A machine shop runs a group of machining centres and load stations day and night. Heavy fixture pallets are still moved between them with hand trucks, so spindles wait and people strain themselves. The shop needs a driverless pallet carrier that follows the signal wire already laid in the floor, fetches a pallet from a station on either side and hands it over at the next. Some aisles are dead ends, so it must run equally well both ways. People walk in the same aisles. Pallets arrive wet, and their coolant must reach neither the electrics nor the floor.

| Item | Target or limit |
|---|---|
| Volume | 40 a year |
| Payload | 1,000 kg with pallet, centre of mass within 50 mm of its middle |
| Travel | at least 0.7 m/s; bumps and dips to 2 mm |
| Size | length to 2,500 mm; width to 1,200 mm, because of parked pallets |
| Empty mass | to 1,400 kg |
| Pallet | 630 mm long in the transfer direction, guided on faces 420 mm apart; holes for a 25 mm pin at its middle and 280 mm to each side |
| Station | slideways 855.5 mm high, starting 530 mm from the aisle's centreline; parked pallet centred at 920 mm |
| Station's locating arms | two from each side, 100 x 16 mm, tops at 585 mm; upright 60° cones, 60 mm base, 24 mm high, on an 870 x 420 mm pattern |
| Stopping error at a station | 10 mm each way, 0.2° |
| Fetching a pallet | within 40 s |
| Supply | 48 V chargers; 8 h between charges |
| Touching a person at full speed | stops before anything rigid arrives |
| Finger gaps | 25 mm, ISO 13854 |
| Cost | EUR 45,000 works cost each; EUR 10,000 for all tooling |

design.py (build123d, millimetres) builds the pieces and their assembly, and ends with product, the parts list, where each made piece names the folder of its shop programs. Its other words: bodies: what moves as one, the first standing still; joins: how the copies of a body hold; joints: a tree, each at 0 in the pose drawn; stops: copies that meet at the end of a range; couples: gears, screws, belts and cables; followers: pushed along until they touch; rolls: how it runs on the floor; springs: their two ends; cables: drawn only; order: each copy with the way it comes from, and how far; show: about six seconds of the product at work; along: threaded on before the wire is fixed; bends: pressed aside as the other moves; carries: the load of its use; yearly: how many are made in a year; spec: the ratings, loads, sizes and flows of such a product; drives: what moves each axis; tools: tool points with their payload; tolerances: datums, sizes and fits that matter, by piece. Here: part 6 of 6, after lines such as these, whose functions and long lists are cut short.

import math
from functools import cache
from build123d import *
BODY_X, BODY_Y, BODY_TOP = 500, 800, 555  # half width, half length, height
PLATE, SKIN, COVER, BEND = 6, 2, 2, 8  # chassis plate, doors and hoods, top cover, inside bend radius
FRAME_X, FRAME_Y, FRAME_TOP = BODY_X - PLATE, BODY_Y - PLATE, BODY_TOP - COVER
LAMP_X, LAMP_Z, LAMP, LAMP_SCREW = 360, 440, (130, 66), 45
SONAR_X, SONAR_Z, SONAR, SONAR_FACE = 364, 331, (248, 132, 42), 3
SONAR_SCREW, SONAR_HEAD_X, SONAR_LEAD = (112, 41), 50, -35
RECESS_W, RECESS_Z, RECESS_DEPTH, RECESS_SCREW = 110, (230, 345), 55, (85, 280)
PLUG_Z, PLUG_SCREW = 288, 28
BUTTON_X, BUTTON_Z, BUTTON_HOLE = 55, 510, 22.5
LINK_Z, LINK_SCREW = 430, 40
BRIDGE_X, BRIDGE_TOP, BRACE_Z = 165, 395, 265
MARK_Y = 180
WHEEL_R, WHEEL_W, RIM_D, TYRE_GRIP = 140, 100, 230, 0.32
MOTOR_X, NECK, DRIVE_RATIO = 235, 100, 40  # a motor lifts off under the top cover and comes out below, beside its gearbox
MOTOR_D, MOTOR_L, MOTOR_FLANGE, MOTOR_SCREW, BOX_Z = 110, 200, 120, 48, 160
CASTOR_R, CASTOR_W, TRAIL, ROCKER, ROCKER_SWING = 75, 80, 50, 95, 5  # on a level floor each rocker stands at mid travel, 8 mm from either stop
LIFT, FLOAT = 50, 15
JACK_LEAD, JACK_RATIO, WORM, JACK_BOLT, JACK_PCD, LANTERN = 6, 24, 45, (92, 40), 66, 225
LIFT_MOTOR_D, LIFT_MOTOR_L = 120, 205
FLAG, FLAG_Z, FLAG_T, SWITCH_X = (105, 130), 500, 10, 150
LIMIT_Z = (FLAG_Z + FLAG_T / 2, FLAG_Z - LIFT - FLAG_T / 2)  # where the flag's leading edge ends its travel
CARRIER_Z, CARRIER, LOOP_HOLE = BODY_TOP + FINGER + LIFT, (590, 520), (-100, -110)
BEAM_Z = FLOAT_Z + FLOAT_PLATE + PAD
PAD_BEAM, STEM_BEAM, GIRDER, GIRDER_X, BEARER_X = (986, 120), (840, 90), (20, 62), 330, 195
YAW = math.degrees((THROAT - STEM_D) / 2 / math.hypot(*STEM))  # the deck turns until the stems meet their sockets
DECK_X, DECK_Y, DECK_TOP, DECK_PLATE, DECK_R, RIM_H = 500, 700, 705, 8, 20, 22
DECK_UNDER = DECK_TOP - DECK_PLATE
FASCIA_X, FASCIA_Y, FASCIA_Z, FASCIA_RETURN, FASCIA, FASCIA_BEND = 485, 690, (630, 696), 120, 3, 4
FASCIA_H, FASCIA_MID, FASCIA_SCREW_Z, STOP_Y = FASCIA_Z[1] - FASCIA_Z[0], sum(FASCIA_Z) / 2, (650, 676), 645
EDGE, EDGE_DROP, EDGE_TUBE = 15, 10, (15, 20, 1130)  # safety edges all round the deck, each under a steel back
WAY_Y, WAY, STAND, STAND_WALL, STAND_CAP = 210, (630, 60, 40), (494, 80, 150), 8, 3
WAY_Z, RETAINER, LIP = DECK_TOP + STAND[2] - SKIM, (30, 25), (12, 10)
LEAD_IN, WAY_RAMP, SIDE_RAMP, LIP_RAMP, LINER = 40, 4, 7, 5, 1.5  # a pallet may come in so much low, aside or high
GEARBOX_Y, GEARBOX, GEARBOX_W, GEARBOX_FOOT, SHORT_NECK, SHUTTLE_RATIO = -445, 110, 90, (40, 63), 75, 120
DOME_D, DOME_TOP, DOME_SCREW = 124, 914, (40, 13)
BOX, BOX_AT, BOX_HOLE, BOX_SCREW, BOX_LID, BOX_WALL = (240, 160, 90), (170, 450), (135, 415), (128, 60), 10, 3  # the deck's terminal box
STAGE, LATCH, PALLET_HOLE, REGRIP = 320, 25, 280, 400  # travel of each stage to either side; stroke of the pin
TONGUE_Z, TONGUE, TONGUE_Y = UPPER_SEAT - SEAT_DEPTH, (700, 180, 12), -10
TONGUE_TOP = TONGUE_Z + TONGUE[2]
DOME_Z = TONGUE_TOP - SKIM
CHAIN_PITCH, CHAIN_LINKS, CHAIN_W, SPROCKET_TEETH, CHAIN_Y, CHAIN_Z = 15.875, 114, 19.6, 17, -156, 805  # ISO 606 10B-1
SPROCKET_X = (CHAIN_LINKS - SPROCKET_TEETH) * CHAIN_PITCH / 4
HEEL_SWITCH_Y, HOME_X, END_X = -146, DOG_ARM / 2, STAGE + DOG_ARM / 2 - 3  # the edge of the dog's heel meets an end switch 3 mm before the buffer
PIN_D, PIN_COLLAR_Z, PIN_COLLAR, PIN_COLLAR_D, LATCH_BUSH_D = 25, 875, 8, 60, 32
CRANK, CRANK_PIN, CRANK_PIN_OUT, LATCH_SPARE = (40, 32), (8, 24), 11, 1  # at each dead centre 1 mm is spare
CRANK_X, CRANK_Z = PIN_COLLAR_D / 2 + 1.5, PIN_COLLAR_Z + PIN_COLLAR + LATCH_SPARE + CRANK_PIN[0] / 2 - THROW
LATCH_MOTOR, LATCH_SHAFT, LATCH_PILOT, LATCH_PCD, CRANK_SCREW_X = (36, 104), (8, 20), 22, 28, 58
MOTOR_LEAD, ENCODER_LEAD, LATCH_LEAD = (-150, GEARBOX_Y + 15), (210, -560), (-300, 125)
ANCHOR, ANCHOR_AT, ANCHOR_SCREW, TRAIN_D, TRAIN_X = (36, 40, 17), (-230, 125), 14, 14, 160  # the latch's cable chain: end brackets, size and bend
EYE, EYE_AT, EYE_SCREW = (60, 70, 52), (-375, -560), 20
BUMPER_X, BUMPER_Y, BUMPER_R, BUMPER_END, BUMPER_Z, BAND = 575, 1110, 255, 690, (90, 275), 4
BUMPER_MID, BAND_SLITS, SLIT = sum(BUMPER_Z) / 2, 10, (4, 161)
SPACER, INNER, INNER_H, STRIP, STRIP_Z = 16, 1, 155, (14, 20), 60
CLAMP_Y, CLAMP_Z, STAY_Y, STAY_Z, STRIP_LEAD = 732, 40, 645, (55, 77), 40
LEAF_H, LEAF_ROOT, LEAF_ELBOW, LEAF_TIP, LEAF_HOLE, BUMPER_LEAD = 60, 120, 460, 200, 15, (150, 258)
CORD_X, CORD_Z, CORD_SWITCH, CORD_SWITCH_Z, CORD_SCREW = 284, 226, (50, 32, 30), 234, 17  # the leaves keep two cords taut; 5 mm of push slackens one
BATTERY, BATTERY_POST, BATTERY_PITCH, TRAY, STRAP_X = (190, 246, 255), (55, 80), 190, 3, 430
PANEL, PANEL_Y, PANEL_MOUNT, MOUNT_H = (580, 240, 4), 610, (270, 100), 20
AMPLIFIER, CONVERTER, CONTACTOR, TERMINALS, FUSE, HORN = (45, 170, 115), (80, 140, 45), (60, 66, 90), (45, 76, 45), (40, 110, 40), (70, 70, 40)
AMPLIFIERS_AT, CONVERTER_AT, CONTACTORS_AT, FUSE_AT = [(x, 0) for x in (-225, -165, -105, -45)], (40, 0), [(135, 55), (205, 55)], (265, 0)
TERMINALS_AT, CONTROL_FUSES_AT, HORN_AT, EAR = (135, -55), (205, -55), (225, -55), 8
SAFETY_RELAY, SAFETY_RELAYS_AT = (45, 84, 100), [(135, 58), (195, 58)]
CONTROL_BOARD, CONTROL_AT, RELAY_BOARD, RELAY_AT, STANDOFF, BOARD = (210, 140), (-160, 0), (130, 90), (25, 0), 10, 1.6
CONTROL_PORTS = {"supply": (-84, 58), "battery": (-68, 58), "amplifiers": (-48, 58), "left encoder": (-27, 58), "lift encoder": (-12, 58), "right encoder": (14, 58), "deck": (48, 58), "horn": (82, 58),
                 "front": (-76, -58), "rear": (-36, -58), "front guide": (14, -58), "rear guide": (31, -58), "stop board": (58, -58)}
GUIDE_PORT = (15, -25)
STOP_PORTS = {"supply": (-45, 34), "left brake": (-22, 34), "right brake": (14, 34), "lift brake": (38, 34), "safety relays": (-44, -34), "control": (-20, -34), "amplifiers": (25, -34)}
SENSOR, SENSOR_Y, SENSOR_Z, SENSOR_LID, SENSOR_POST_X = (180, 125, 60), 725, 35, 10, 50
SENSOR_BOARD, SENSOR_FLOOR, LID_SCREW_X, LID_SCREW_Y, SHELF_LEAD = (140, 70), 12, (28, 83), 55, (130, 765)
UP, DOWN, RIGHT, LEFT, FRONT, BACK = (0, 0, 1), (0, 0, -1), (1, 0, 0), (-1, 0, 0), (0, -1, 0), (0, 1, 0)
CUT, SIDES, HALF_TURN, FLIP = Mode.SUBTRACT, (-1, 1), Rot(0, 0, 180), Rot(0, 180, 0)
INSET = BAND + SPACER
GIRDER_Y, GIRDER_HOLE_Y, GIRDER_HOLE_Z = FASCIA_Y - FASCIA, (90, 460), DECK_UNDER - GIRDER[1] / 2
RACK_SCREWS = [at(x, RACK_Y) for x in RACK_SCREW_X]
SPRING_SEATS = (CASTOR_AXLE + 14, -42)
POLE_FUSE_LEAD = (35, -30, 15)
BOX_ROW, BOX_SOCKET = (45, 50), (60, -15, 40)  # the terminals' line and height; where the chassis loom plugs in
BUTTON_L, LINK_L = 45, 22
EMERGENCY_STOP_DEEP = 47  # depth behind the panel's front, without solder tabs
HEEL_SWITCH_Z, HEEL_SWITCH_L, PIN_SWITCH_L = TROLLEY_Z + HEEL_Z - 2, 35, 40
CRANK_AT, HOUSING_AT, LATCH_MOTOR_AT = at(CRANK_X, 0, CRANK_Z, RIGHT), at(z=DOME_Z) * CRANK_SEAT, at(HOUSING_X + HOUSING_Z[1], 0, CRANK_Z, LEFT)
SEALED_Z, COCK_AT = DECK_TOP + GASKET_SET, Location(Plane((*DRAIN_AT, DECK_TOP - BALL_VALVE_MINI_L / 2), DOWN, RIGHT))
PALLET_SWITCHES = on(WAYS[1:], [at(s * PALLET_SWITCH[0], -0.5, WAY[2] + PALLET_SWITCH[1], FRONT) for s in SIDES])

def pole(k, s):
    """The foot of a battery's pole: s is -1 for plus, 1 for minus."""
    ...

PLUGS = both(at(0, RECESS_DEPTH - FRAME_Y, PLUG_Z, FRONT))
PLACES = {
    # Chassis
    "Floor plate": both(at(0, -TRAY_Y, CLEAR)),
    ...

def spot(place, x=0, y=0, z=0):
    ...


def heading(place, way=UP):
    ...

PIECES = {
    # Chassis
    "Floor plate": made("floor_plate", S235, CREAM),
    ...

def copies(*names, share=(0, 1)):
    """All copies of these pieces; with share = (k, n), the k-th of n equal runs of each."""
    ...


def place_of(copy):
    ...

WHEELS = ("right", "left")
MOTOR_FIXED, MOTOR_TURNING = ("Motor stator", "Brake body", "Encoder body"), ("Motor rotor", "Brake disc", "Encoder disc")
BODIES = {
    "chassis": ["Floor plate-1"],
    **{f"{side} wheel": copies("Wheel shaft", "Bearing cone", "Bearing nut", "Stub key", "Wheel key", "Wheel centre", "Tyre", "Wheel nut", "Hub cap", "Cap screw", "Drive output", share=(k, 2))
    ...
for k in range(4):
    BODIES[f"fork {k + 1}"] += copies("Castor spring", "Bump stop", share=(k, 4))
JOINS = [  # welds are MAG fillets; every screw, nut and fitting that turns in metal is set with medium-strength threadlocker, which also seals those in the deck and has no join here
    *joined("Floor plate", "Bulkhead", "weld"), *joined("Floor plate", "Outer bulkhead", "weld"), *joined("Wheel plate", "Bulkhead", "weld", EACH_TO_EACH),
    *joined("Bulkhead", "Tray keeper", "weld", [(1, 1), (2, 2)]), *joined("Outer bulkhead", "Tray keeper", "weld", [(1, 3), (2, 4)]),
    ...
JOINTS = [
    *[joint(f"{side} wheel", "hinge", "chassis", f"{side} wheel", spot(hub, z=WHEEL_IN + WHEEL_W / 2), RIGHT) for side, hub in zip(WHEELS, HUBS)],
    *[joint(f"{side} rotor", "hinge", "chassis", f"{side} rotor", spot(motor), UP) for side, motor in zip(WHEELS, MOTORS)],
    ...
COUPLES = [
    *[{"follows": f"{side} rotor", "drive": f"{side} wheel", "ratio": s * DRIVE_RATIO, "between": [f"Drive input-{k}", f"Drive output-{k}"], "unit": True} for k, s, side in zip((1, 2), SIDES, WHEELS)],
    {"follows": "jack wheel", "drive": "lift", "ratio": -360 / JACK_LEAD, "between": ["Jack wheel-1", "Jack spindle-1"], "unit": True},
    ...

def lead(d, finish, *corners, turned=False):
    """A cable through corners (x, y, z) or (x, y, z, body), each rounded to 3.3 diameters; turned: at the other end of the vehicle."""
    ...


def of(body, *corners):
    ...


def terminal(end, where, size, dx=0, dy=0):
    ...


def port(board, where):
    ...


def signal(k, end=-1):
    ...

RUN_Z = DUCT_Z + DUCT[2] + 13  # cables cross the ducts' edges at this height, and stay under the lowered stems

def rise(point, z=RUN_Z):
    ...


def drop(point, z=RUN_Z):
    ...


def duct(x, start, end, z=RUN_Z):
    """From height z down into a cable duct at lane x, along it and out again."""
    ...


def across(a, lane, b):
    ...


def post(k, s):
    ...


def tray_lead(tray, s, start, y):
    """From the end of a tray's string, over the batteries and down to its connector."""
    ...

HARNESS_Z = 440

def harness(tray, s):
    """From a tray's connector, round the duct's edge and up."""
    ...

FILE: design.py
# Electrics. All is at 48 V or less and insulated from the chassis. Cables are tied to the frame every 200 mm; the ties aren't drawn
# 48 V, 180 Ah: two trays of four blocks in series, 25 mm2, each with a 150 A fuse on its plus pole and a connector that isolates it. Plus goes on through the 125 A fuse and two contactors
# in series to the fuse block, minus straight to that block's bar. The charging plug lies behind the 125 A fuse.
# 48 V, 25 A and 50 A peak each: four amplifiers, each on a 40 A fuse and 2 x 6 mm2, for the left drive, the shuttle, the right drive and the lift, and on from each to its motor.
# Their current limits are set to the drives' peaks: 32 A at the wheels, 19 A at the shuttle and 33 A at the lift.
# 48 V, ahead of the contactors: a short 25 mm2 link feeds the control fuses, 15 A for the converter's 2.5 mm2 lead and 1 A for the 0.5 mm2 lead by which the control board reads the battery.
# 24 V, 15 A: the converter, enabled by the rear key switch, supplies the stop board through 8 A, and the control board and the safety relays through 4 A each;
# the control board passes 24 V on to the signal terminals at each end and the deck's terminal box.
# Stop circuit, 24 V, two channels in yellow cables of its own: the first safety relay watches four stop buttons, both key switches and the charging plug's interlock; the second the bumpers' strips and cords
# and the deck's four edges. Their contacts, in series, feed both contactors and the stop board; they close again only on a reset button, and only if the contactors' mirror contacts show that both have dropped.
# To free someone, a key held in its third place bridges the second relay and allows creep speed only; without power, each brake has a hand release and the jack a hexagon.
# Stop board: one relay each for wheels, lift and shuttle frees that group's brakes (1 A each) and enables its amplifiers, if they are ready and the control board asks. The relays are chained
# so that only one group is ever free: the wheels are braked during a transfer, and the shuttle on the way.
# Latch motor, 24 V, 1 A: it has no supply but the shuttle's brake line, so it can turn only while the stop circuit is whole and the wheels are braked. A relay on the control board
# runs it for half a turn, until a pin switch changes, and shorts it at rest. The upper pin switch itself gates the wheels' request: with the pin down, they stay braked.
# Control board: gives the amplifiers speed and direction; reads the battery's voltage, four encoders and two guide boards; reads mark, limit, home, end, pin and pallet switches, both station eyes, sonar heads,
# buttons and data links, and drives the lamps, through the terminals; the horn has a plug of its own. The lift creeps through the last 5 mm at each end, by its encoder.
# The control board caps the speed at 0.72 m/s. The vehicle halves its speed for what the sonar heads see, and creeps in a station.
RED, BLACK, ORANGE, GREY, SAFETY, PALE = "red rubber", "black rubber", "orange rubber", "grey rubber", "yellow rubber", "#d8d4c4 plastic"
AMPLIFIER_IN, AMPLIFIER_OUT, AMPLIFIER_COMMAND = ([terminal(1, p, AMPLIFIER, dy=dy) for p in AMPLIFIERS_AT] for dy in (65, -55, 10))
FUSE_IN, FUSE_OUT = (terminal(1, FUSE_AT, FUSE, dy=dy) for dy in (-40, 30))
BLOCK_PLUS, BLOCK_MINUS, BLOCK_24 = terminal(1, TERMINALS_AT, TERMINALS, dy=25), terminal(1, TERMINALS_AT, TERMINALS, dy=-10), terminal(-1, TERMINALS_AT, TERMINALS, dy=10)
MOTOR_TOP = WHEEL_R + NECK + MOTOR_L
LOOM_Z, LIFT_TAIL = DECK_UNDER - 12, LANTERN + LIFT_MOTOR_L
SHUTTLE_TAIL, HEEL_SWITCH_END = SHORT_NECK - SPROCKET_X + MOTOR_L, HEEL_SWITCH_Z - HEEL_SWITCH_L - 6


def contactor(k, dx, dy):
    return terminal(1, CONTACTORS_AT[k], CONTACTOR, dx, dy)


def control_fuse(dx, dy):
    return terminal(1, CONTROL_FUSES_AT, TERMINALS, dx, dy)

def relay(k, dx, dy):
    return terminal(-1, SAFETY_RELAYS_AT[k], SAFETY_RELAY, dx, dy)


def box_lane(k):
    return (BOX_HOLE[0] + 10 * (k % 5 - 2), BOX_HOLE[1] + 10 * (k // 5 - 2))


def to_box(k, *corners):
    """Through the corners, then along the deck's underside, up through the k-th place of the box's grommet and on to its terminals."""
    (x, y), high, end = box_lane(k), SEALED_Z + BOX_ROW[1] + 22, (BOX_AT[0] - 96 + 8 * k, BOX_AT[1] + BOX_ROW[0])
    return of("deck", *corners, (x, corners[-1][1], LOOM_Z), (x, y, LOOM_Z), (x, y, high), (*end, high), (*end, SEALED_Z + BOX_ROW[1]))


def inboard(x, y):
    """From outside a girder through its grommet at y, and up to the loom."""
    side = math.copysign(1, x)
    return [(x, y, GIRDER_HOLE_Z), (side * 270, y, GIRDER_HOLE_Z), (side * 210, y, LOOM_Z)]


def deck_loop(lane, start, dx, dy):
    """From the left duct in a slack loop up through the carrier."""
    x, y = LOOP_HOLE[0] + dx, LOOP_HOLE[1] + dy
    return [*duct(lane, start, y), (-280, y, RUN_Z), (-280, y, 520), (-195, y, 520), (-195, y, 430), (x, y, 430), (x, y, 600, "carrier"), (x, y, LOOM_Z, "deck")]


def cable_train(dy=0):
    """The way of the cable chain, whose bend travels at half the tongue's speed."""
    (x, y), low, high = ANCHOR_AT, DECK_TOP + TRAIN_D / 2, TONGUE_Z - TRAIN_D / 2
    return [(x, y + dy, low, "deck"), *of("trolley", (TRAIN_X, y + dy, low), (TRAIN_X, y + dy, high)), (x, y + dy, high, "tongue")]


def over_gland(before, gland, z):
    """From height z on the deck in an arch, and down through a gland to the loom."""
    return [(*before, z), (*before, DECK_TOP + 45), (*gland, DECK_TOP + 45), (*gland, LOOM_Z)]


def latch_lead(k, dy, *corners):
    """From the latch beside the tongue, along the cable chain and down through the deck."""
    x, y, high = LATCH_LEAD[0], LATCH_LEAD[1] + dy, TONGUE_Z - TRAIN_D / 2
    return [*of("tongue", *corners, (-60, 90 + dy, corners[-1][2]), (-150, 90 + dy, high), (x, 90 + dy, high), (x, y, high)), *cable_train(dy)[2:0:-1],
            *to_box(k, *over_gland((x + 30, y), (x, y), DECK_TOP + TRAIN_D / 2))]


CABLES = [
    *[lead(10, BLACK, post(k, 1), post(k + 1, -1)) for k in (0, 1, 2, 4, 5, 6)],
    *[lead(10, RED, *tray_lead(k, -1, tuple(spot(pole(4 * k, -1), *POLE_FUSE_LEAD)), POLE_FUSE_LEAD[1] - BATTERY_POST[1])) for k in (0, 1)],
    *[lead(10, BLACK, *tray_lead(k, 1, post(4 * k + 3, 1), -122)) for k in (0, 1)],
    lead(10, BLACK, *harness(1, 1), *duct(388, harness(1, 1)[-1][1], harness(0, -1)[-1][1], HARNESS_Z)[:-1], (388, *harness(0, -1)[-1][1:]), *harness(0, -1)[::-1]),
    lead(10, RED, *harness(1, -1), *duct(400, harness(1, -1)[-1][1], FUSE_IN[1], HARNESS_Z), *drop(FUSE_IN)),
    lead(10, BLACK, *harness(0, 1), *duct(412, harness(0, 1)[-1][1], BLOCK_MINUS[1], HARNESS_Z), *drop(BLOCK_MINUS)),
    lead(10, RED, *rise(FUSE_OUT, 400), *drop(contactor(1, 12, 24), 400)),
    lead(10, RED, *rise(contactor(1, -12, -24), 390), *drop(contactor(0, 12, 24), 390)),
    lead(10, RED, *rise(contactor(0, -12, 20), 390), *drop(BLOCK_PLUS, 390)),
    *[lead(9, finish, (x, RECESS_DEPTH - FRAME_Y, PLUG_Z), (x, y, PLUG_Z), (x, y, RUN_Z), *duct(lane, y, end[1]), *drop(end))
      for finish, x, y, lane, end in ((RED, 7, -700, 424, terminal(1, FUSE_AT, FUSE, dy=17)), (BLACK, -7, -688, 433, terminal(1, TERMINALS_AT, TERMINALS, dy=-25)))],
    *[lead(9, BLACK, *rise(terminal(1, TERMINALS_AT, TERMINALS, -12, 8 * k - 8), 410 + 10 * k), *drop(end, 410 + 10 * k)) for k, end in enumerate(AMPLIFIER_IN[::-1])],
    lead(10, RED, *rise(terminal(1, FUSE_AT, FUSE, 10, 45), 350), (252, PANEL_Y, 350), *drop(control_fuse(0, 20), 350)),
    lead(5, RED, *rise(control_fuse(-12, 5), 330), (90, 607, 330), *drop(terminal(1, CONVERTER_AT, CONVERTER, dy=55), 330)),
    lead(5, BLACK, *rise(terminal(1, TERMINALS_AT, TERMINALS, -12, -25), 335), *drop(terminal(1, CONVERTER_AT, CONVERTER, dy=35), 335)),
    lead(5, BLACK, *rise(terminal(1, TERMINALS_AT, TERMINALS, 12, -25), 330), *drop(control_fuse(-12, -25), 330)),
    lead(7, RED, *across(terminal(1, CONVERTER_AT, CONVERTER, dy=-50), 378, BLOCK_24)),
    lead(4, GREY, *rise(signal(7, 1), 360), (300, 690, 360), (90, 690, 360), *drop(terminal(1, CONVERTER_AT, CONVERTER, dy=15), 360)),
    # motors, brakes and encoders
    *[lead(9, ORANGE, *rise(AMPLIFIER_OUT[k]), *duct(s * 355, AMPLIFIER_OUT[k][1], 0), (s * (MOTOR_X + 75), 0, RUN_Z)) for k, s in ((0, -1), (2, 1))],
    lead(9, ORANGE, *rise(AMPLIFIER_OUT[3]), (366, AMPLIFIER_OUT[3][1], RUN_Z), (366, LANTERN + BOX_Z, BRIDGE_TOP + WORM), (WORM + 75, LANTERN + BOX_Z, BRIDGE_TOP + WORM)),
    lead(9, ORANGE, *rise(AMPLIFIER_OUT[1]), *deck_loop(-366, AMPLIFIER_OUT[1][1], 6, 8),
         *of("deck", (MOTOR_LEAD[0], -315, LOOM_Z), (MOTOR_LEAD[0], -380, 640), (*MOTOR_LEAD, 640), (*MOTOR_LEAD, CHAIN_Z - 75))),
    *[lead(5, GREY, (s * (MOTOR_X + r), 0, MOTOR_TOP + z), (s * lane, 0, MOTOR_TOP + z), *duct(s * lane, 0, end[1]), *drop(end))
      for s in SIDES for r, z, lane, end in ((51, 25, 350, port(RELAY_AT, STOP_PORTS[WHEELS[s < 0] + " brake"])), (29, 58, 372, port(CONTROL_AT, CONTROL_PORTS[WHEELS[s < 0] + " encoder"])))],
    *[lead(5, GREY, (WORM + r, LIFT_TAIL + y, BRIDGE_TOP + WORM), *duct(lane, LIFT_TAIL + y, end[1]), *drop(end))
      for r, y, lane, end in ((51, 25, 346, port(RELAY_AT, STOP_PORTS["lift brake"])), (29, 68, 360, port(CONTROL_AT, CONTROL_PORTS["lift encoder"])))],
    # stop circuit
    lead(5, RED, *rise(terminal(-1, TERMINALS_AT, TERMINALS, dy=-20), 385), *drop(relay(0, 0, -32), 385)),
    lead(6, SAFETY, *rise(relay(0, 10, -10), 385), *drop(relay(1, 0, -10), 385)),
    lead(6, SAFETY, *rise(signal(1), 400), *drop(relay(0, -10, -18), 400)),
    lead(6, SAFETY, *across(signal(1, 1), 392, relay(1, 0, 10))),
    lead(6, SAFETY, *rise(relay(0, 0, 30)), *deck_loop(-414, relay(0, 0, 30)[1], 12, -12)[:-1], *to_box(22, (LOOP_HOLE[0] + 12, LOOP_HOLE[1] - 12, LOOM_Z))),
    lead(5, SAFETY, *across(relay(1, 0, 30), 418, contactor(1, 12, -5))),
    lead(5, SAFETY, *rise(contactor(1, -12, 8), 372), *drop(contactor(0, 0, -15), 372)),
    lead(5, SAFETY, *rise(relay(0, -10, 5), 385), *drop(port(RELAY_AT, STOP_PORTS["safety relays"]), 385)),
    lead(7, GREY, *across(port(RELAY_AT, STOP_PORTS["amplifiers"]), -426, terminal(1, AMPLIFIERS_AT[0], AMPLIFIER, dy=-10))),
    lead(4, SAFETY, (0, RECESS_DEPTH - FRAME_Y, PLUG_Z + 11), (0, -718, PLUG_Z + 11), (0, -718, 350), (-300, -718, 350), *drop(signal(7), 350)),
    # boards
    lead(4, RED, *across(port(CONTROL_AT, CONTROL_PORTS["battery"]), -433, control_fuse(8, -28))),
    *[lead(5, RED, *rise(terminal(-1, TERMINALS_AT, TERMINALS, dy=dy), 340), *drop(end, 340)) for dy, end in ((25, port(CONTROL_AT, CONTROL_PORTS["supply"])), (-5, port(RELAY_AT, STOP_PORTS["supply"])))],
    lead(5, GREY, *rise(port(CONTROL_AT, CONTROL_PORTS["stop board"]), 310), *drop(port(RELAY_AT, STOP_PORTS["control"]), 310)),
    lead(4, GREY, *rise(port(CONTROL_AT, CONTROL_PORTS["horn"]), 350), *drop(terminal(-1, HORN_AT, HORN), 350)),
    lead(8, GREY, *across(port(CONTROL_AT, CONTROL_PORTS["amplifiers"]), -390, AMPLIFIER_COMMAND[0])),
    *[lead(5, GREY, *rise(a[:1] + (a[1] + 15, a[2]), 398), *drop(b, 398)) for a, b in zip(AMPLIFIER_COMMAND, AMPLIFIER_COMMAND[1:])],
    lead(8, GREY, *rise(port(CONTROL_AT, CONTROL_PORTS["front"]), 350), *drop(signal(22), 350)),
    lead(8, GREY, *rise(port(CONTROL_AT, CONTROL_PORTS["rear"])), *duct(386, port(CONTROL_AT, CONTROL_PORTS["rear"])[1], signal(22, 1)[1]), *drop(signal(22, 1))),
    lead(9, GREY, *rise(port(CONTROL_AT, CONTROL_PORTS["deck"])), *deck_loop(-402, port(CONTROL_AT, CONTROL_PORTS["deck"])[1], -12, -8),
         *of("deck", (box_lane(24)[0], LOOP_HOLE[1] - 8, LOOM_Z), (*box_lane(24), LOOM_Z), (*box_lane(24), SEALED_Z + BOX_SOCKET[2]), (BOX_AT[0] + BOX_SOCKET[0], BOX_AT[1] + BOX_SOCKET[1], SEALED_Z + BOX_SOCKET[2]))),
    lead(4, GREY, spot(PLUGS[1]), (0, 705, PLUG_Z), (0, 705, 395), (300, 705, 395), *drop(signal(21, 1), 395)),
    *[lead(4, GREY, (FLAG[0] + 73, FLAG[1], z), (lane, FLAG[1], z), *duct(lane, FLAG[1], signal(k, 1)[1]), *drop(signal(k, 1))) for z, lane, k in zip(LIMIT_Z, (384, 395), (19, 20))],
    # deck
    *[lead(5, GREY, *to_box(k, start, (130, *start[1:]), (160, -290, DECK_TOP + 8), (ENCODER_LEAD[0] + dx, -285, DECK_TOP + 3),
                            *over_gland((ENCODER_LEAD[0] + dx, ENCODER_LEAD[1] + 45), (ENCODER_LEAD[0] + dx, ENCODER_LEAD[1]), DECK_TOP + 3), (ENCODER_LEAD[0] + dx, -500 + dx, LOOM_Z)))
      for k, dx, start in ((20, -3, (SHUTTLE_TAIL + 73, GEARBOX_Y, CHAIN_Z)), (21, 3, (SHUTTLE_TAIL + 43, GEARBOX_Y, CHAIN_Z + 40)))],
    lead(TRAIN_D, "black plastic", *cable_train()),
    lead(4, BLACK, *latch_lead(15, -4.2, spot(LATCH_MOTOR_AT, z=-LATCH_MOTOR[1]), (200, 0, CRANK_Z), (200, 45, TONGUE_TOP + 3), (120, 72, TONGUE_TOP + 3))),
    *[lead(4, BLACK, *latch_lead(k, dy, spot(switch, z=PIN_SWITCH_L + 6), (0, 96 + dy, spot(switch)[2]))) for k, dy, switch in zip((17, 16), (4.2, 0), PLACES["Pin switch"])],
    lead(4, GREY, *to_box(18, (HOME_X, HEEL_SWITCH_Y, HEEL_SWITCH_END), (HOME_X, HEEL_SWITCH_Y, 664), (HOME_X, -110, 664), (HOME_X, -50, LOOM_Z))),
    *[lead(4, GREY, *to_box(k, (s * END_X, HEEL_SWITCH_Y, HEEL_SWITCH_END), (s * END_X, HEEL_SWITCH_Y, 664), *inboard(s * 362, -GIRDER_HOLE_Y[0]))) for k, s in zip((13, 14), SIDES)],
    *[lead(4, GREY, *of("deck", spot(switch, z=56), spot(switch, z=80), (*spot(switch, z=80)[:2], DECK_TOP + 3), (x, 320, DECK_TOP + 3), (x, BOX_AT[1] - BOX[1] / 2, SEALED_Z + RIM_H + 5)))
      for switch, x in zip(PALLET_SWITCHES, (200, 90))],
    *[lead(4, GREY, *to_box(k, (s * EYE_AT[0], s * EYE_AT[1], SEALED_Z + 3), (s * EYE_AT[0], s * EYE_AT[1], LOOM_Z), (s * EYE_AT[0], s * -510, LOOM_Z), *inboard(s * EYE_AT[0], -s * (GIRDER_HOLE_Y[1] + 5))))
      for k, s in zip((0, 12), SIDES)],
    *[lead(4, SAFETY, *to_box(k, (i * (FASCIA_X + SKIN - EMERGENCY_STOP_DEEP), j * STOP_Y, FASCIA_MID - 8), (i * 425, j * STOP_Y, FASCIA_MID - 8), *inboard(i * 425, j * GIRDER_HOLE_Y[1])))
      for k, i, j in ((1, -1, 1), (2, 1, 1), (10, -1, -1), (11, 1, -1))],
    *[lead(4, SAFETY, *to_box(k, (s * (FASCIA_X - FASCIA - EDGE), -s * 585, FASCIA_Z[0] - 3), (s * 440, -s * 585, FASCIA_Z[0] - 3), *inboard(s * 440, -s * (GIRDER_HOLE_Y[1] - 5)))) for k, s in zip((3, 8), SIDES)],
    *[lead(4, SAFETY, *to_box(k, (s * (PAD_BEAM[0] / 2 - EDGE), s * 540, CARRIER_Z + 5), (s * 450, s * 540, CARRIER_Z + 5), *inboard(s * 450, s * (GIRDER_HOLE_Y[1] - 5)))) for k, s in zip((9, 4), SIDES)],
    *[lead(4, GREY, *to_box(k, (0, j * (FASCIA_Y + SKIN - LINK_L), FASCIA_MID), (0, j * 650, BEAM_Z - 6), (0, j * 535, BEAM_Z - 6), (0, j * 480, LOOM_Z))) for k, j in zip((7, 5), SIDES)],
]
for far in (False, True):  # each end's own wiring
    CABLES += [
        *[lead(4, GREY, (s * LAMP_X, -FRAME_Y - SKIN, LAMP_Z), (s * LAMP_X, -725 + 4 * s, LAMP_Z), *drop(signal(s + 1), LAMP_Z), turned=far) for s in SIDES],
        *[lead(4, GREY, (x, BUTTON_L - FRAME_Y - SKIN, BUTTON_Z), (x, -712, BUTTON_Z), (x, -712, 450), (-340, -712, 450), *drop(signal(3 + k), 400), turned=far) for k, x in enumerate((-BUTTON_X, 0, BUTTON_X))],
        *[lead(3, GREY, (s * SONAR_X + i * SONAR_HEAD_X, -BODY_Y - SONAR[2] - SONAR_FACE + 17, SONAR_Z), (s * SONAR_X + i * SONAR_HEAD_X, -BODY_Y - 14, SONAR_Z),
               (s * SONAR_X + 2 * i, -BODY_Y - 14, SONAR_Z + SONAR_LEAD), (s * SONAR_X + 2 * i, -765, SONAR_Z + SONAR_LEAD), (s * SONAR_X + 2 * i, -765, 385), *drop(signal(9 + 2 * s + i), 385), turned=far)
          for s in SIDES for i in SIDES],
        *[lead(4, PALE, (s * STRIP_LEAD, INSET - BUMPER_Y, BUMPER_MID + i * STRIP_Z), (s * STRIP_LEAD, -1030, BUMPER_MID + i * STRIP_Z), (s * BUMPER_LEAD[0], -860, BUMPER_LEAD[1] + 2.5 * i),
               (s * BUMPER_LEAD[0], -750, BUMPER_LEAD[1] + 2.5 * i), (s * BUMPER_LEAD[0], -750, 372), *drop(signal(13 + s + (i + 1) // 2 + 1), 372), turned=far) for s in SIDES for i in SIDES],
        *[lead(2.5, PALE, (s * CORD_X, -BODY_Y - CORD_SWITCH[2] - 6, CORD_Z), (s * CORD_X, INSET - BUMPER_Y - 6, CORD_Z), turned=far) for s in SIDES],
        *[lead(3, BLACK, (s * (CORD_X - CORD_SWITCH[0] / 2), -BODY_Y - 22, CORD_SWITCH_Z), (s * (BUMPER_LEAD[0] + 4), -BODY_Y - 22, BUMPER_LEAD[1]), (s * (BUMPER_LEAD[0] + 4), -756, BUMPER_LEAD[1]),
               (s * (BUMPER_LEAD[0] + 4), -756, 378), *drop(signal(10 + s), 378), turned=far) for s in SIDES],
        lead(4, GREY, (0, -MARK_Y, 101), (0, -MARK_Y, 160), (-280, -MARK_Y + 50, 160), (-315, -MARK_Y + 50, RUN_Z), *duct(-396, -MARK_Y + 50, signal(17)[1]), *drop(signal(17)), turned=far),
        lead(4, GREY, (-FRAME_X - SKIN, 0, LINK_Z), *duct(-408, 0, signal(18)[1], LINK_Z), *drop(signal(18)), turned=far),
    ]
    end = port(CONTROL_AT, CONTROL_PORTS["rear guide" if far else "front guide"])
    s = -1 if far else 1
    up = [(s * x, s * y, z) for x, y, z in ((GUIDE_PORT[0], GUIDE_PORT[1] - SENSOR_Y, SENSOR_Z + SENSOR_FLOOR + STANDOFF + BOARD + 3), (GUIDE_PORT[0], GUIDE_PORT[1] - SENSOR_Y, 145), (60, -SHELF_LEAD[1], 155),
                                             (SHELF_LEAD[0], -SHELF_LEAD[1], 165), (SHELF_LEAD[0], -SHELF_LEAD[1], 430 if far else 325))]
    CABLES.append(lead(5, GREY, *up, *([(-380, 700, RUN_Z), *duct(-380, 540, end[1])[1:], *drop(end)] if far else [(SHELF_LEAD[0], -700, 325), *drop(end, 325)])))


def fit(*names, way=UP, travel=60, path=None, share=(0, 1)):
    """Steps that put these pieces; way and path are in the first piece's own frame. Several names go in together, copy by copy."""
    moves = lambda place: {"path": [heading(place, p) for p in path]} if path else {"from": heading(place, way), "travel": travel}
    if len(names) > 1:
        count, (k, n) = len(PLACES[names[0]]), share
        return [{"put": copies(*names, share=(i, count)), **moves(PLACES[names[0]][i])} for i in range(k * count // n, (k + 1) * count // n)]
    steps = {}
    for copy in copies(*names, share=share):
        steps.setdefault(str(moves(place_of(copy))), {"put": [], **moves(place_of(copy))})["put"].append(copy)
    return list(steps.values())


def put(copy, way=UP, travel=600):
    return {"put": [copy], "from": list(way), "travel": travel}


def tucked(name, first, inward):
    """Pieces under an overhang come down beside it, move across and then take their last move."""
    return [{"put": [copy], "path": [list(first), [-math.copysign(inward, spot(place_of(copy))[0]), 0, 0], [0, 0, 600]]} for copy in copies(name)]


def aside(name, steps, *path):
    """A group that is built on the bench, and its way in."""
    return [{"group": name, "steps": steps}, {"put": ["@" + name], "path": [list(p) for p in path]}]


def hub(k):
    one, s = (k, 2), 1 - 2 * k
    return aside(f"{WHEELS[k]} hub", [
        *fit("Hub housing", share=one), *fit("Bearing cup", "Bearing cone", travel=100, share=one), *fit("Wheel shaft", travel=200, share=one), *fit("Bearing nut", way=DOWN, travel=90, share=one), *fit("Hub plug", share=one),
        *fit("Lip seal", travel=80, share=one), *fit("Stub key", travel=100, share=one), *fit("Wheel key", travel=100, share=one),
        *fit("Drive gearbox", "Drive output", "Drive input", way=DOWN, travel=100, share=one), *fit("Gearbox screw", travel=40, share=one)], (-s * 145, 0, 0), (0, 0, -300))


def motor(k, travel):
    return fit(*MOTOR_FIXED, *MOTOR_TURNING, travel=travel, share=(k, 3)) + fit("Motor screw", travel=30, share=(k, 4))


def guide_sensor(k):
    one = (k, 2)
    return [*aside(f"guide sensor {k + 1}", [
        *fit("Sensor case", share=one), *fit("Sensor standoff", share=one), *fit("Guide board", share=one), *fit("Guide board screw", share=one),
        *fit("Sensor seal", share=one), *aside(f"sensor lid {k + 1}", [
            step for name in ("Sensor lid", "Sensor gland", "Gland nut", "Sensor post", "Post seal", "Lower post screw") for step in fit(name, share=one)], (0, 0, 60)),
        *fit("Lid screw", share=one)], (0, 0, -200)),
        *fit("Upper post screw", share=one)]


def battery(k):
    one = (k, 2)
    return [*aside(f"battery {k + 1}", [
        *fit("Battery tray", share=one), *fit("Tray handle", share=one), *fit("Strap stud", way=DOWN, share=one), *fit("Tray pad", way=DOWN, share=one),
        *[put(copy) for copy in copies("Battery", share=one)], *aside(f"strap {k + 1}", [*fit("Battery strap", share=one), *fit("Strap pad", way=DOWN, share=one)], (0, 0, 300)),
        *fit("Strap nut", share=one), *fit("Pole cover", share=one), *fit("Pole fuse", share=one), *fit("Tray connector", "Harness connector", path=[(0, 0, 10), (0, 200, 0)], share=one), *fit("Connector screw", share=one)], (1000, 0, 0)),
        *fit("Tray screw", path=[(0, 0, 170), (200, 0, 0)], share=one)]


def vehicle_side(k):
    one, s = (k, 2), 1 - 2 * k
    return [*aside(f"{WHEELS[k]} skirt", [*fit("Skirt", share=one), *fit("Rub rail", share=one), *fit("Rail gusset", share=one)], (s * 100, 0, 0)),
            *aside(f"{WHEELS[k]} panel", [*fit("Centre panel", share=one), *fit("Side link", "Link visor", share=one), *fit("Link screw", share=one)], (s * 100, 0, 0))]


def vehicle_end(k):
    one, s = (k, 2), 2 * k - 1
    return [
        *[step for n, hood in enumerate(("Hood", "Mirrored hood"), 2 * k) for step in aside(f"hood {n + 1}", [
            *fit(hood, share=one), *fit("Lamp base", "Lamp lens", share=(n, 4)), *fit("Lamp screw", share=(n, 4)), *fit("Lamp plate", share=(n, 4))], (0, s * 300, 0))],
        *aside(f"end door {k + 1}", [step for name in ("End door", "Start button", "Reset button", "Key switch", "Hood ring nut") for step in fit(name, share=one)], (0, s * 300, 0)),
        *[step for name in ("Hood screw", "End door screw", "Sonar housing", "Sonar panel", "Sonar head", "Sonar screw", "Sonar panel screw", "Cord switch", "Cord switch screw") for step in fit(name, share=one)],
        *fit("Bumper stay", way=RIGHT, share=one), *fit("Stay screw", share=one), *fit("Bumper leaf", way=FRONT, share=one), *fit("Leaf screw", travel=30, share=one),
        *fit("Inner band", way=FRONT, travel=450, share=one), *fit("Leaf rivet", share=one), *fit("Cord sleeve", share=one), *fit("Strip switch", way=(1, -1, 0), share=one), *fit("Bumper spacer", share=one),
        *fit("Bumper band", way=FRONT, travel=450, share=one), *fit("Band clamp", share=one), *fit("Band screw", share=one), *fit("Face plate", share=one), *fit("Warning plate", share=one), *fit("Face rivet", share=one)]


ORDER = [
    # the chassis is welded, then painted
    put("Floor plate-1"), put("Bulkhead-1"), put("Guide brace-1", BACK), put("Jack bridge-1", BACK), *fit("Bridge web"), *fit("Guide sleeve", travel=400), put("Switch bracket-1"), *fit("Wheel plate", way=BACK, travel=500),
    put("Bulkhead-2", BACK), put("Floor plate-2", DOWN), *[put(copy) for copy in copies("Outer bulkhead", "Tray keeper")], *fit("Lintel"), *fit("Cable duct", way=BACK, travel=1100), *fit("Castor shelf", way=FRONT),
    *fit("Side rail"), *fit("Post", travel=400), *fit("End plate", way=FRONT, travel=300), *fit("End jamb", travel=400), *fit("End rail"), *fit("Socket plate"), *fit("Socket rib"),
    # running gear
    *hub(0), *hub(1), *fit("Hub screw"), *motor(0, 320), *motor(1, 320),
    *[step for k in (0, 1) for step in aside(f"{WHEELS[k]} wheel", fit("Wheel centre", share=(k, 2)) + fit("Tyre", travel=110, share=(k, 2)), (120 - 240 * k, 0, 0))],
    *fit("Wheel nut"), *fit("Hub cap"), *fit("Cap screw"),
    *fit("Castor plate", "Castor fork", "Castor rocker", "Castor wheel", "Castor spring", "Bump stop", way=DOWN, travel=250), *tucked("Castor screw", (0, 0, 60), 200),
    *[{"put": [copy], "path": [[0, 0, -12.5], [60 * SIDES[k // 2 % 2], 0, 0], [0, 0, -250]]} for k, copy in enumerate(copies("Castor nut"))],
    *[step for k, plug in enumerate(("Charging plug", "Pendant socket"))
      for step in aside(f"recess {k + 1}", [*fit("Plug recess", share=(k, 2)), *fit(plug), *fit("Plug screw", share=(k, 2))], (0, 100 - 200 * k, 0), (0, 0, 400))],
    *fit("Recess screw", path=[(0, 0, 100), (0, 400, 0)]), *guide_sensor(0), *guide_sensor(1), *fit("Mark sensor", way=DOWN, travel=80), *fit("Mark nut"),
    # lift
    *fit("Guide bush", travel=70), *fit("Rod wiper", travel=20),
    *fit("Jack case", "Jack wheel", "Jack spindle", "Jack worm", travel=300), *fit("Jack screw", travel=40),
    *fit("Guide rod", travel=450), *fit("Limit switch"), *fit("Limit nut", travel=34),
    *tucked("Centring socket", (0, 0, -60), 200), *fit("Socket screw"),
    # electrics
    *fit("Tray runner", path=[(1000, 0, 0)]), *fit("Runner screw"), *fit("End grommet", way=DOWN), *fit("Shelf grommet", path=[(0, 0, 30), (0, 60, 0), (0, 0, 400)]),
    *tucked("Signal terminals", (0, 0, 40), 250), *tucked("Signal screw", (0, 0, 80), 250), *fit("Rubber mount"),
    *aside("control panel", [put("Control panel-1"), put("Terminals-1"), put("Horn-1"), *fit("Safety relay"), *fit("Control unit screw"), *fit("Standoff"), put("Control board-1"), put("Stop board-1"), *fit("Board screw")], (0, 0, 400)),
    *aside("power panel", [put("Power panel-1"), *fit("Amplifier"), put("Converter-1"), *fit("Contactor"), put("Fuse-1"), put("Fuse block-1"), put("Control fuses-1"), *fit("Power unit screw")], (0, 0, 130), (0, 16, 0), (0, 0, 130), (0, -16, 0), (0, 0, 140)),
    *fit("Mount screw"), *aside("cover", [put("Top cover-1"), *fit("Cover curb"), *fit("Stem curb")], (0, 0, 600)), *fit("Corner plate"), *fit("Cover screw"),
    *fit("Lift stator", "Lift rotor", "Lift brake", "Lift brake disc", "Lift encoder", "Lift encoder disc", travel=650), *fit("Motor screw", travel=30, share=(3, 4)),  # through the rear door's opening
    # carrier, float and deck frame
    *aside("carrier", [put("Carrier-1"), put("Lift flag-1", DOWN), *fit("Carrier grommet")], (0, 0, 200)), *fit("Spindle screw"), *fit("Rod screw"),
    *aside("float", [put("Float frame-1"), *fit("Float peg"), *fit("Float bushing"), *fit("Float pad")], (0, 0, 200)),
    *aside("deck frame", [put("Girder-1"), *[put(c, LEFT, 900) for c in copies("Pad beam", "Stem beam")], put("Girder-2", LEFT, 200), *fit("Bearer"), *fit("Edge tube", way=DOWN), *fit("Girder grommet"), *fit("Deck dowel"),
                          *fit("Cone stem", way=DOWN), *fit("Stem nut"), *fit("Setting nut", way=DOWN, travel=110), *fit("Docking socket", way=DOWN), *fit("Docking nut"),
                          *[step for k in (0, 1) for step in aside(f"fascia {k + 1}", fit("Fascia", share=(k, 2)) + fit("Edge ledge", way=DOWN, share=(k, 2)), (0, 300 * k - 150, 0))],
                          *fit("Fascia screw"), *fit("Safety edge", way=DOWN), *fit("Side edge", way=DOWN), *fit("Corner guard", way=(1, -1, 0)), *fit("Link plate"),
                          *fit("Stop button", "Stop head"), *fit("Stop nut", path=[(0, 0, -20), (0, 60, 0)]), *fit("Stop contacts", path=[(0, 0, -5), (0, 60, 0)]),
                          *fit("Deck link"), *fit("Deck ring nut", path=[(0, 0, 22), (0, 60, 0)])], (0, 0, 250)),
    *fit("Cone washer", way=DOWN, travel=100, share=(0, 2)), *fit("Centring cone", way=DOWN, travel=90), *fit("Cone washer", travel=40, share=(1, 2)), *fit("Cone nut", travel=30),
    # the deck is welded, milled and painted, and the shuttle built on it
    *aside("deck", [
        put("Deck plate-1"), *fit("Deck doubler", way=DOWN), *fit("Deck rim", share=(0, 2)), *fit("Deck rim", share=(1, 2)), put("Rail bed-1"), put("Rack bed-1"), *fit("Way stand"), *fit("Stand cap"), put("Bearing bracket-1"),
        put("Idler bracket-1"), put("Idler post-1"), *fit("Gearbox leg"), *fit("Buffer post", way=BACK), put("Chain fence-1"), put("Idler stay-1"),
        *fit("Chain anchor", share=(0, 2)), *fit("Anchor screw", share=(0, 2)), *fit("Home switch"), *fit("End switch"), *fit("Switch nut", travel=40), *fit("Deck gland"), *fit("Lead grommet"), *fit("Box grommet"),
        *fit("Lower rail", "Lower block"), put("Rack-1"), *fit("Bed screw"), *fit("Drain cock", "Cock handle", way=RIGHT), *fit("Box gasket"), *fit("Deck terminals", "Terminal lid"), *fit("Deck terminal screw"),
        *fit("Bearing housing", "Bearing insert"), *fit("Housing screw"), *fit("Housing nut", travel=30),
        *aside("shuttle shaft", [put("Sprocket shaft-1"), put("Sprocket key-1"), put("Sprocket-1", BACK), *fit("Sprocket set screw")], (0, 360, 0)), *fit("Insert set screw"), put("Gearbox key-1"),
        *[{"put": [copy], "path": [[-60 * s, 0, 0], [0, 0, 200]]} for s, copy in zip(SIDES, copies("Buffer"))],
        *fit("Tension screw", travel=50), *fit("Idler nut", travel=30),
        *aside("idler", [put("Idler fork-1"), *fit("Idler", "Idler race", way=LEFT), *fit("Idler axle")], (-15, 0, 0), (0, 0, 200)),
        *aside("trolley", [put("Trolley-1"), put("Pinion axle-1", BACK), put("Pinion spacer-1", BACK),
                           *aside("pinion", [put("Pinion-1"), *fit("Pinion bearing outer", "Pinion bearing inner", share=(0, 2)), put("Pinion spacer-2", BACK), *fit("Pinion bearing outer", "Pinion bearing inner", share=(1, 2))], (0, 60, 0)),
                           put("Pinion spacer-3", BACK), *fit("Yoke dowel"), put("Pinion yoke-1", BACK), *fit("Dog dowel"), put("Chain dog-1", FRONT), *fit("Dog screw", travel=100),
                           *fit("Upper rail", "Upper block", way=DOWN), *fit("Upper block screw")], (0, 0, 200)),
        *fit("Lower block screw"),
        *fit("Shuttle gearbox", "Gearbox cap", "Shuttle output", "Shuttle input", way=DOWN, travel=100), *fit("Leg screw"), *motor(2, 60),
        {"put": ["Chain-1"], "in_place": "threaded"}, *fit("Chain guard", path=[(0, 12, 0), (0, 0, 200)]), *fit("Chain guard screw"),  # the chain is closed with a connecting link
        *aside("tongue", [put("Tongue-1"), put("Rack-2", DOWN), *fit("Chain anchor", share=(1, 2)), *fit("Anchor screw", share=(1, 2)), put("Latch spring-1"),
                          put("Latch pin-1"), *aside("dome", [put("Latch dome-1"), put("Latch bush-1"), *fit("Pin switch"), *fit("Pin nut")], (0, 0, 130)), *fit("Dome screw"),
                          *aside("latch drive", [put("Crank housing-1"), *fit("Latch motor", "Latch motor shaft", way=DOWN), *fit("Latch motor screw"),
                                                 put("Latch crank-1", LEFT, 60), put("Crank pin-1", LEFT, 30), *fit("Crank set screw", travel=30)], (60, 0, 0)), *fit("Crank housing screw", travel=30),
                          {"put": copies("Tongue screw")[-len(RACK_SCREWS):], "from": UP, "travel": 30}], (0, 0, 200)),
        {"put": copies("Tongue screw")[:-len(RACK_SCREWS)], "from": UP, "travel": 30}, put("Motor hood-1"), *fit("Motor hood screw"), *fit("Eye gasket"), *fit("Station eye"), *fit("Eye screw")], (0, 0, 200)),
    *fit("Deck seal"), *fit("Deck screw"), *fit("Way dowel"), *fit("Guideway"), *fit("Way liner"), *fit("Retainer"), *fit("Way screw", travel=80), *fit("Pallet switch"), *fit("Pallet nut"),
    # batteries, covers and bumpers
    *battery(0), *battery(1),
    *[step for k, s in enumerate(SIDES) for step in aside(f"tray stop {k + 1}", fit("Tray stop", "Tray stop pin", share=(k, 2)) + fit("Tray stop nut", way=DOWN, share=(k, 2)), (0, s * 20, 0))],
    *vehicle_side(0), *vehicle_side(1), *fit("Skirt screw"), *fit("Centre screw"), *fit("Door"), *fit("Door screw"), *vehicle_end(0), *vehicle_end(1),
    *fit("Safety sign"), *fit("Corner sign"), *fit("Battery tag"),
]

PAYLOAD = 1000
product = {
    "name": "Wire-guided pallet carrier",
    "yearly": 40,
    "pieces": PIECES,
    "bodies": BODIES,
    "joins": JOINS,
    "joints": JOINTS,
    "couples": COUPLES,
    "stops": [
        {"joint": "lift", "at": -LIFT, "between": ["Carrier-1", "Guide bush-1"]}, {"joint": "lift", "at": 0, "between": ["Centring cone-1", "Centring socket-1"]},
        *[{"joint": "float y", "at": s * FLOAT, "between": ["Float bushing-1", "Carrier-1"]} for s in SIDES],
        *[{"joint": "float x.slide", "at": s * FLOAT, "between": ["Pad beam-1", "Float bushing-5"]} for s in SIDES],
        *[{"joint": "float x.turn", "at": s * YAW, "between": ["Cone stem-1", "Centring socket-1"]} for s in SIDES],
        *[{"joint": "shuttle", "at": s * STAGE, "between": ["Chain dog-1", f"Buffer-{k}"]} for k, s in enumerate(SIDES, 1)],
        {"joint": "latch", "at": 0, "between": ["Latch pin-1", "Latch dome-1"]}, {"joint": "latch", "at": -LATCH - LATCH_SPARE, "between": ["Latch pin-1", "Tongue-1"]},
        *[{"joint": f"rocker {k}", "at": s * ROCKER_SWING, "between": [f"Castor rocker-{k}", f"Castor fork-{k}"]} for k in range(1, 5) for s in SIDES],
    ],
    "followers": [{"joint": "latch", "between": ["Latch pin-1", "Crank pin-1"], "toward": 1}],
    "bends": [[f"Bump stop-{k + 1}", f"Castor rocker-{k // 2 + 1}"] for k in range(8)],
    "springs": [
        {"copy": "Latch spring-1", "from": ["tongue", [0, 0, DOME_Z]], "to": ["latch pin", [0, 0, PIN_COLLAR_Z]]},
        *[{"copy": f"Castor spring-{k + 1}", "from": [f"rocker {k // 2 + 1}", spot(p)], "to": [f"fork {k // 2 + 1}", spot(p, z=SPRING_SEATS[1] - SPRING_SEATS[0])]} for k, p in enumerate(PLACES["Castor spring"])],
    ],

    "drives": [
        *[{"joint": f"{side} wheel", "by": [f"Motor stator-{k}", f"Motor rotor-{k}"], "rated": 90, "peak": 180, "speed": 294, "brake": True} for k, side in enumerate(WHEELS, 1)],  # 2.6 N m x 40 x 0.87; the control's cap of 0.72 m/s sets the speed
        {"joint": "lift", "by": ["Lift stator-1", "Lift rotor-1"], "rated": 19000, "peak": 25000, "speed": 10, "brake": True},  # 4 N m x 24 on a 6 mm lead, at 0.19; the current limit sets the peak
        {"joint": "shuttle", "by": ["Motor stator-3", "Motor rotor-3"], "rated": 5500, "peak": 6400, "speed": 80, "brake": True},  # at the chain; half the force and twice the speed at the pin
        {"joint": "latch crank", "by": ["Latch motor-1", "Latch motor shaft-1"], "rated": 3, "peak": 3, "speed": 300},  # 230 N at mid stroke, 120 after friction, against 50 of the spring
    ],
    "tools": [{"on": "Way liner-1", "at": [0, 0, WAY_Z + WAY[2] + LINER], "payload_kg": PAYLOAD}],
    "carries": [{"on": copies("Way liner"), "newtons": 9.81 * PAYLOAD}],
    "rolls": {"along": list(FRONT), "wheels": [[f"{side} wheel", f"Tyre-{k}"] for k, side in enumerate(WHEELS, 1)] + [[f"castor {k}", f"Castor wheel-{k}"] for k in range(1, 5)]},
    # yoke and dog are screwed to their trolley, the yoke centred by the axle, and each dowel hole is reamed through both pieces; the three then stay a set
    "tolerances": {"together": [["Trolley", "Pinion yoke"], ["Trolley", "Chain dog"]]},
    "cables": CABLES,
    "order": ORDER,
    "show": [
        {"move": {"roll": 500}, "seconds": 0.9}, {"move": {"lift": -LIFT}, "seconds": 0.5}, {"move": {"float x.slide": -8, "float y": 8, "float x.turn": 0.5}, "seconds": 0.3},
        {"move": {"latch crank": 180}, "seconds": 0.25}, {"move": {"shuttle": -STAGE}, "seconds": 0.8}, {"move": {"latch crank": 360}, "seconds": 0.25}, {"move": {"shuttle": (PALLET_HOLE - REGRIP) / 2}, "seconds": 0.7},
        {"move": {"latch crank": 540}, "seconds": 0.25}, {"move": {"shuttle": -REGRIP / 2}, "seconds": 0.4}, {"move": {"latch crank": 720}, "seconds": 0.25}, {"move": {"shuttle": 0}, "seconds": 0.6},
        {"move": {"float x.slide": 0, "float y": 0, "float x.turn": 0}, "seconds": 0.2}, {"move": {"lift": 0}, "seconds": 0.5}, {"move": {"roll": 1000}, "seconds": 0.8},
    ],
    "spec": {"size": [2 * (BUMPER_X + 5), 2 * (BUMPER_Y + 5), DOME_TOP + LATCH], "grams": 1100000, "volts": 48},
}
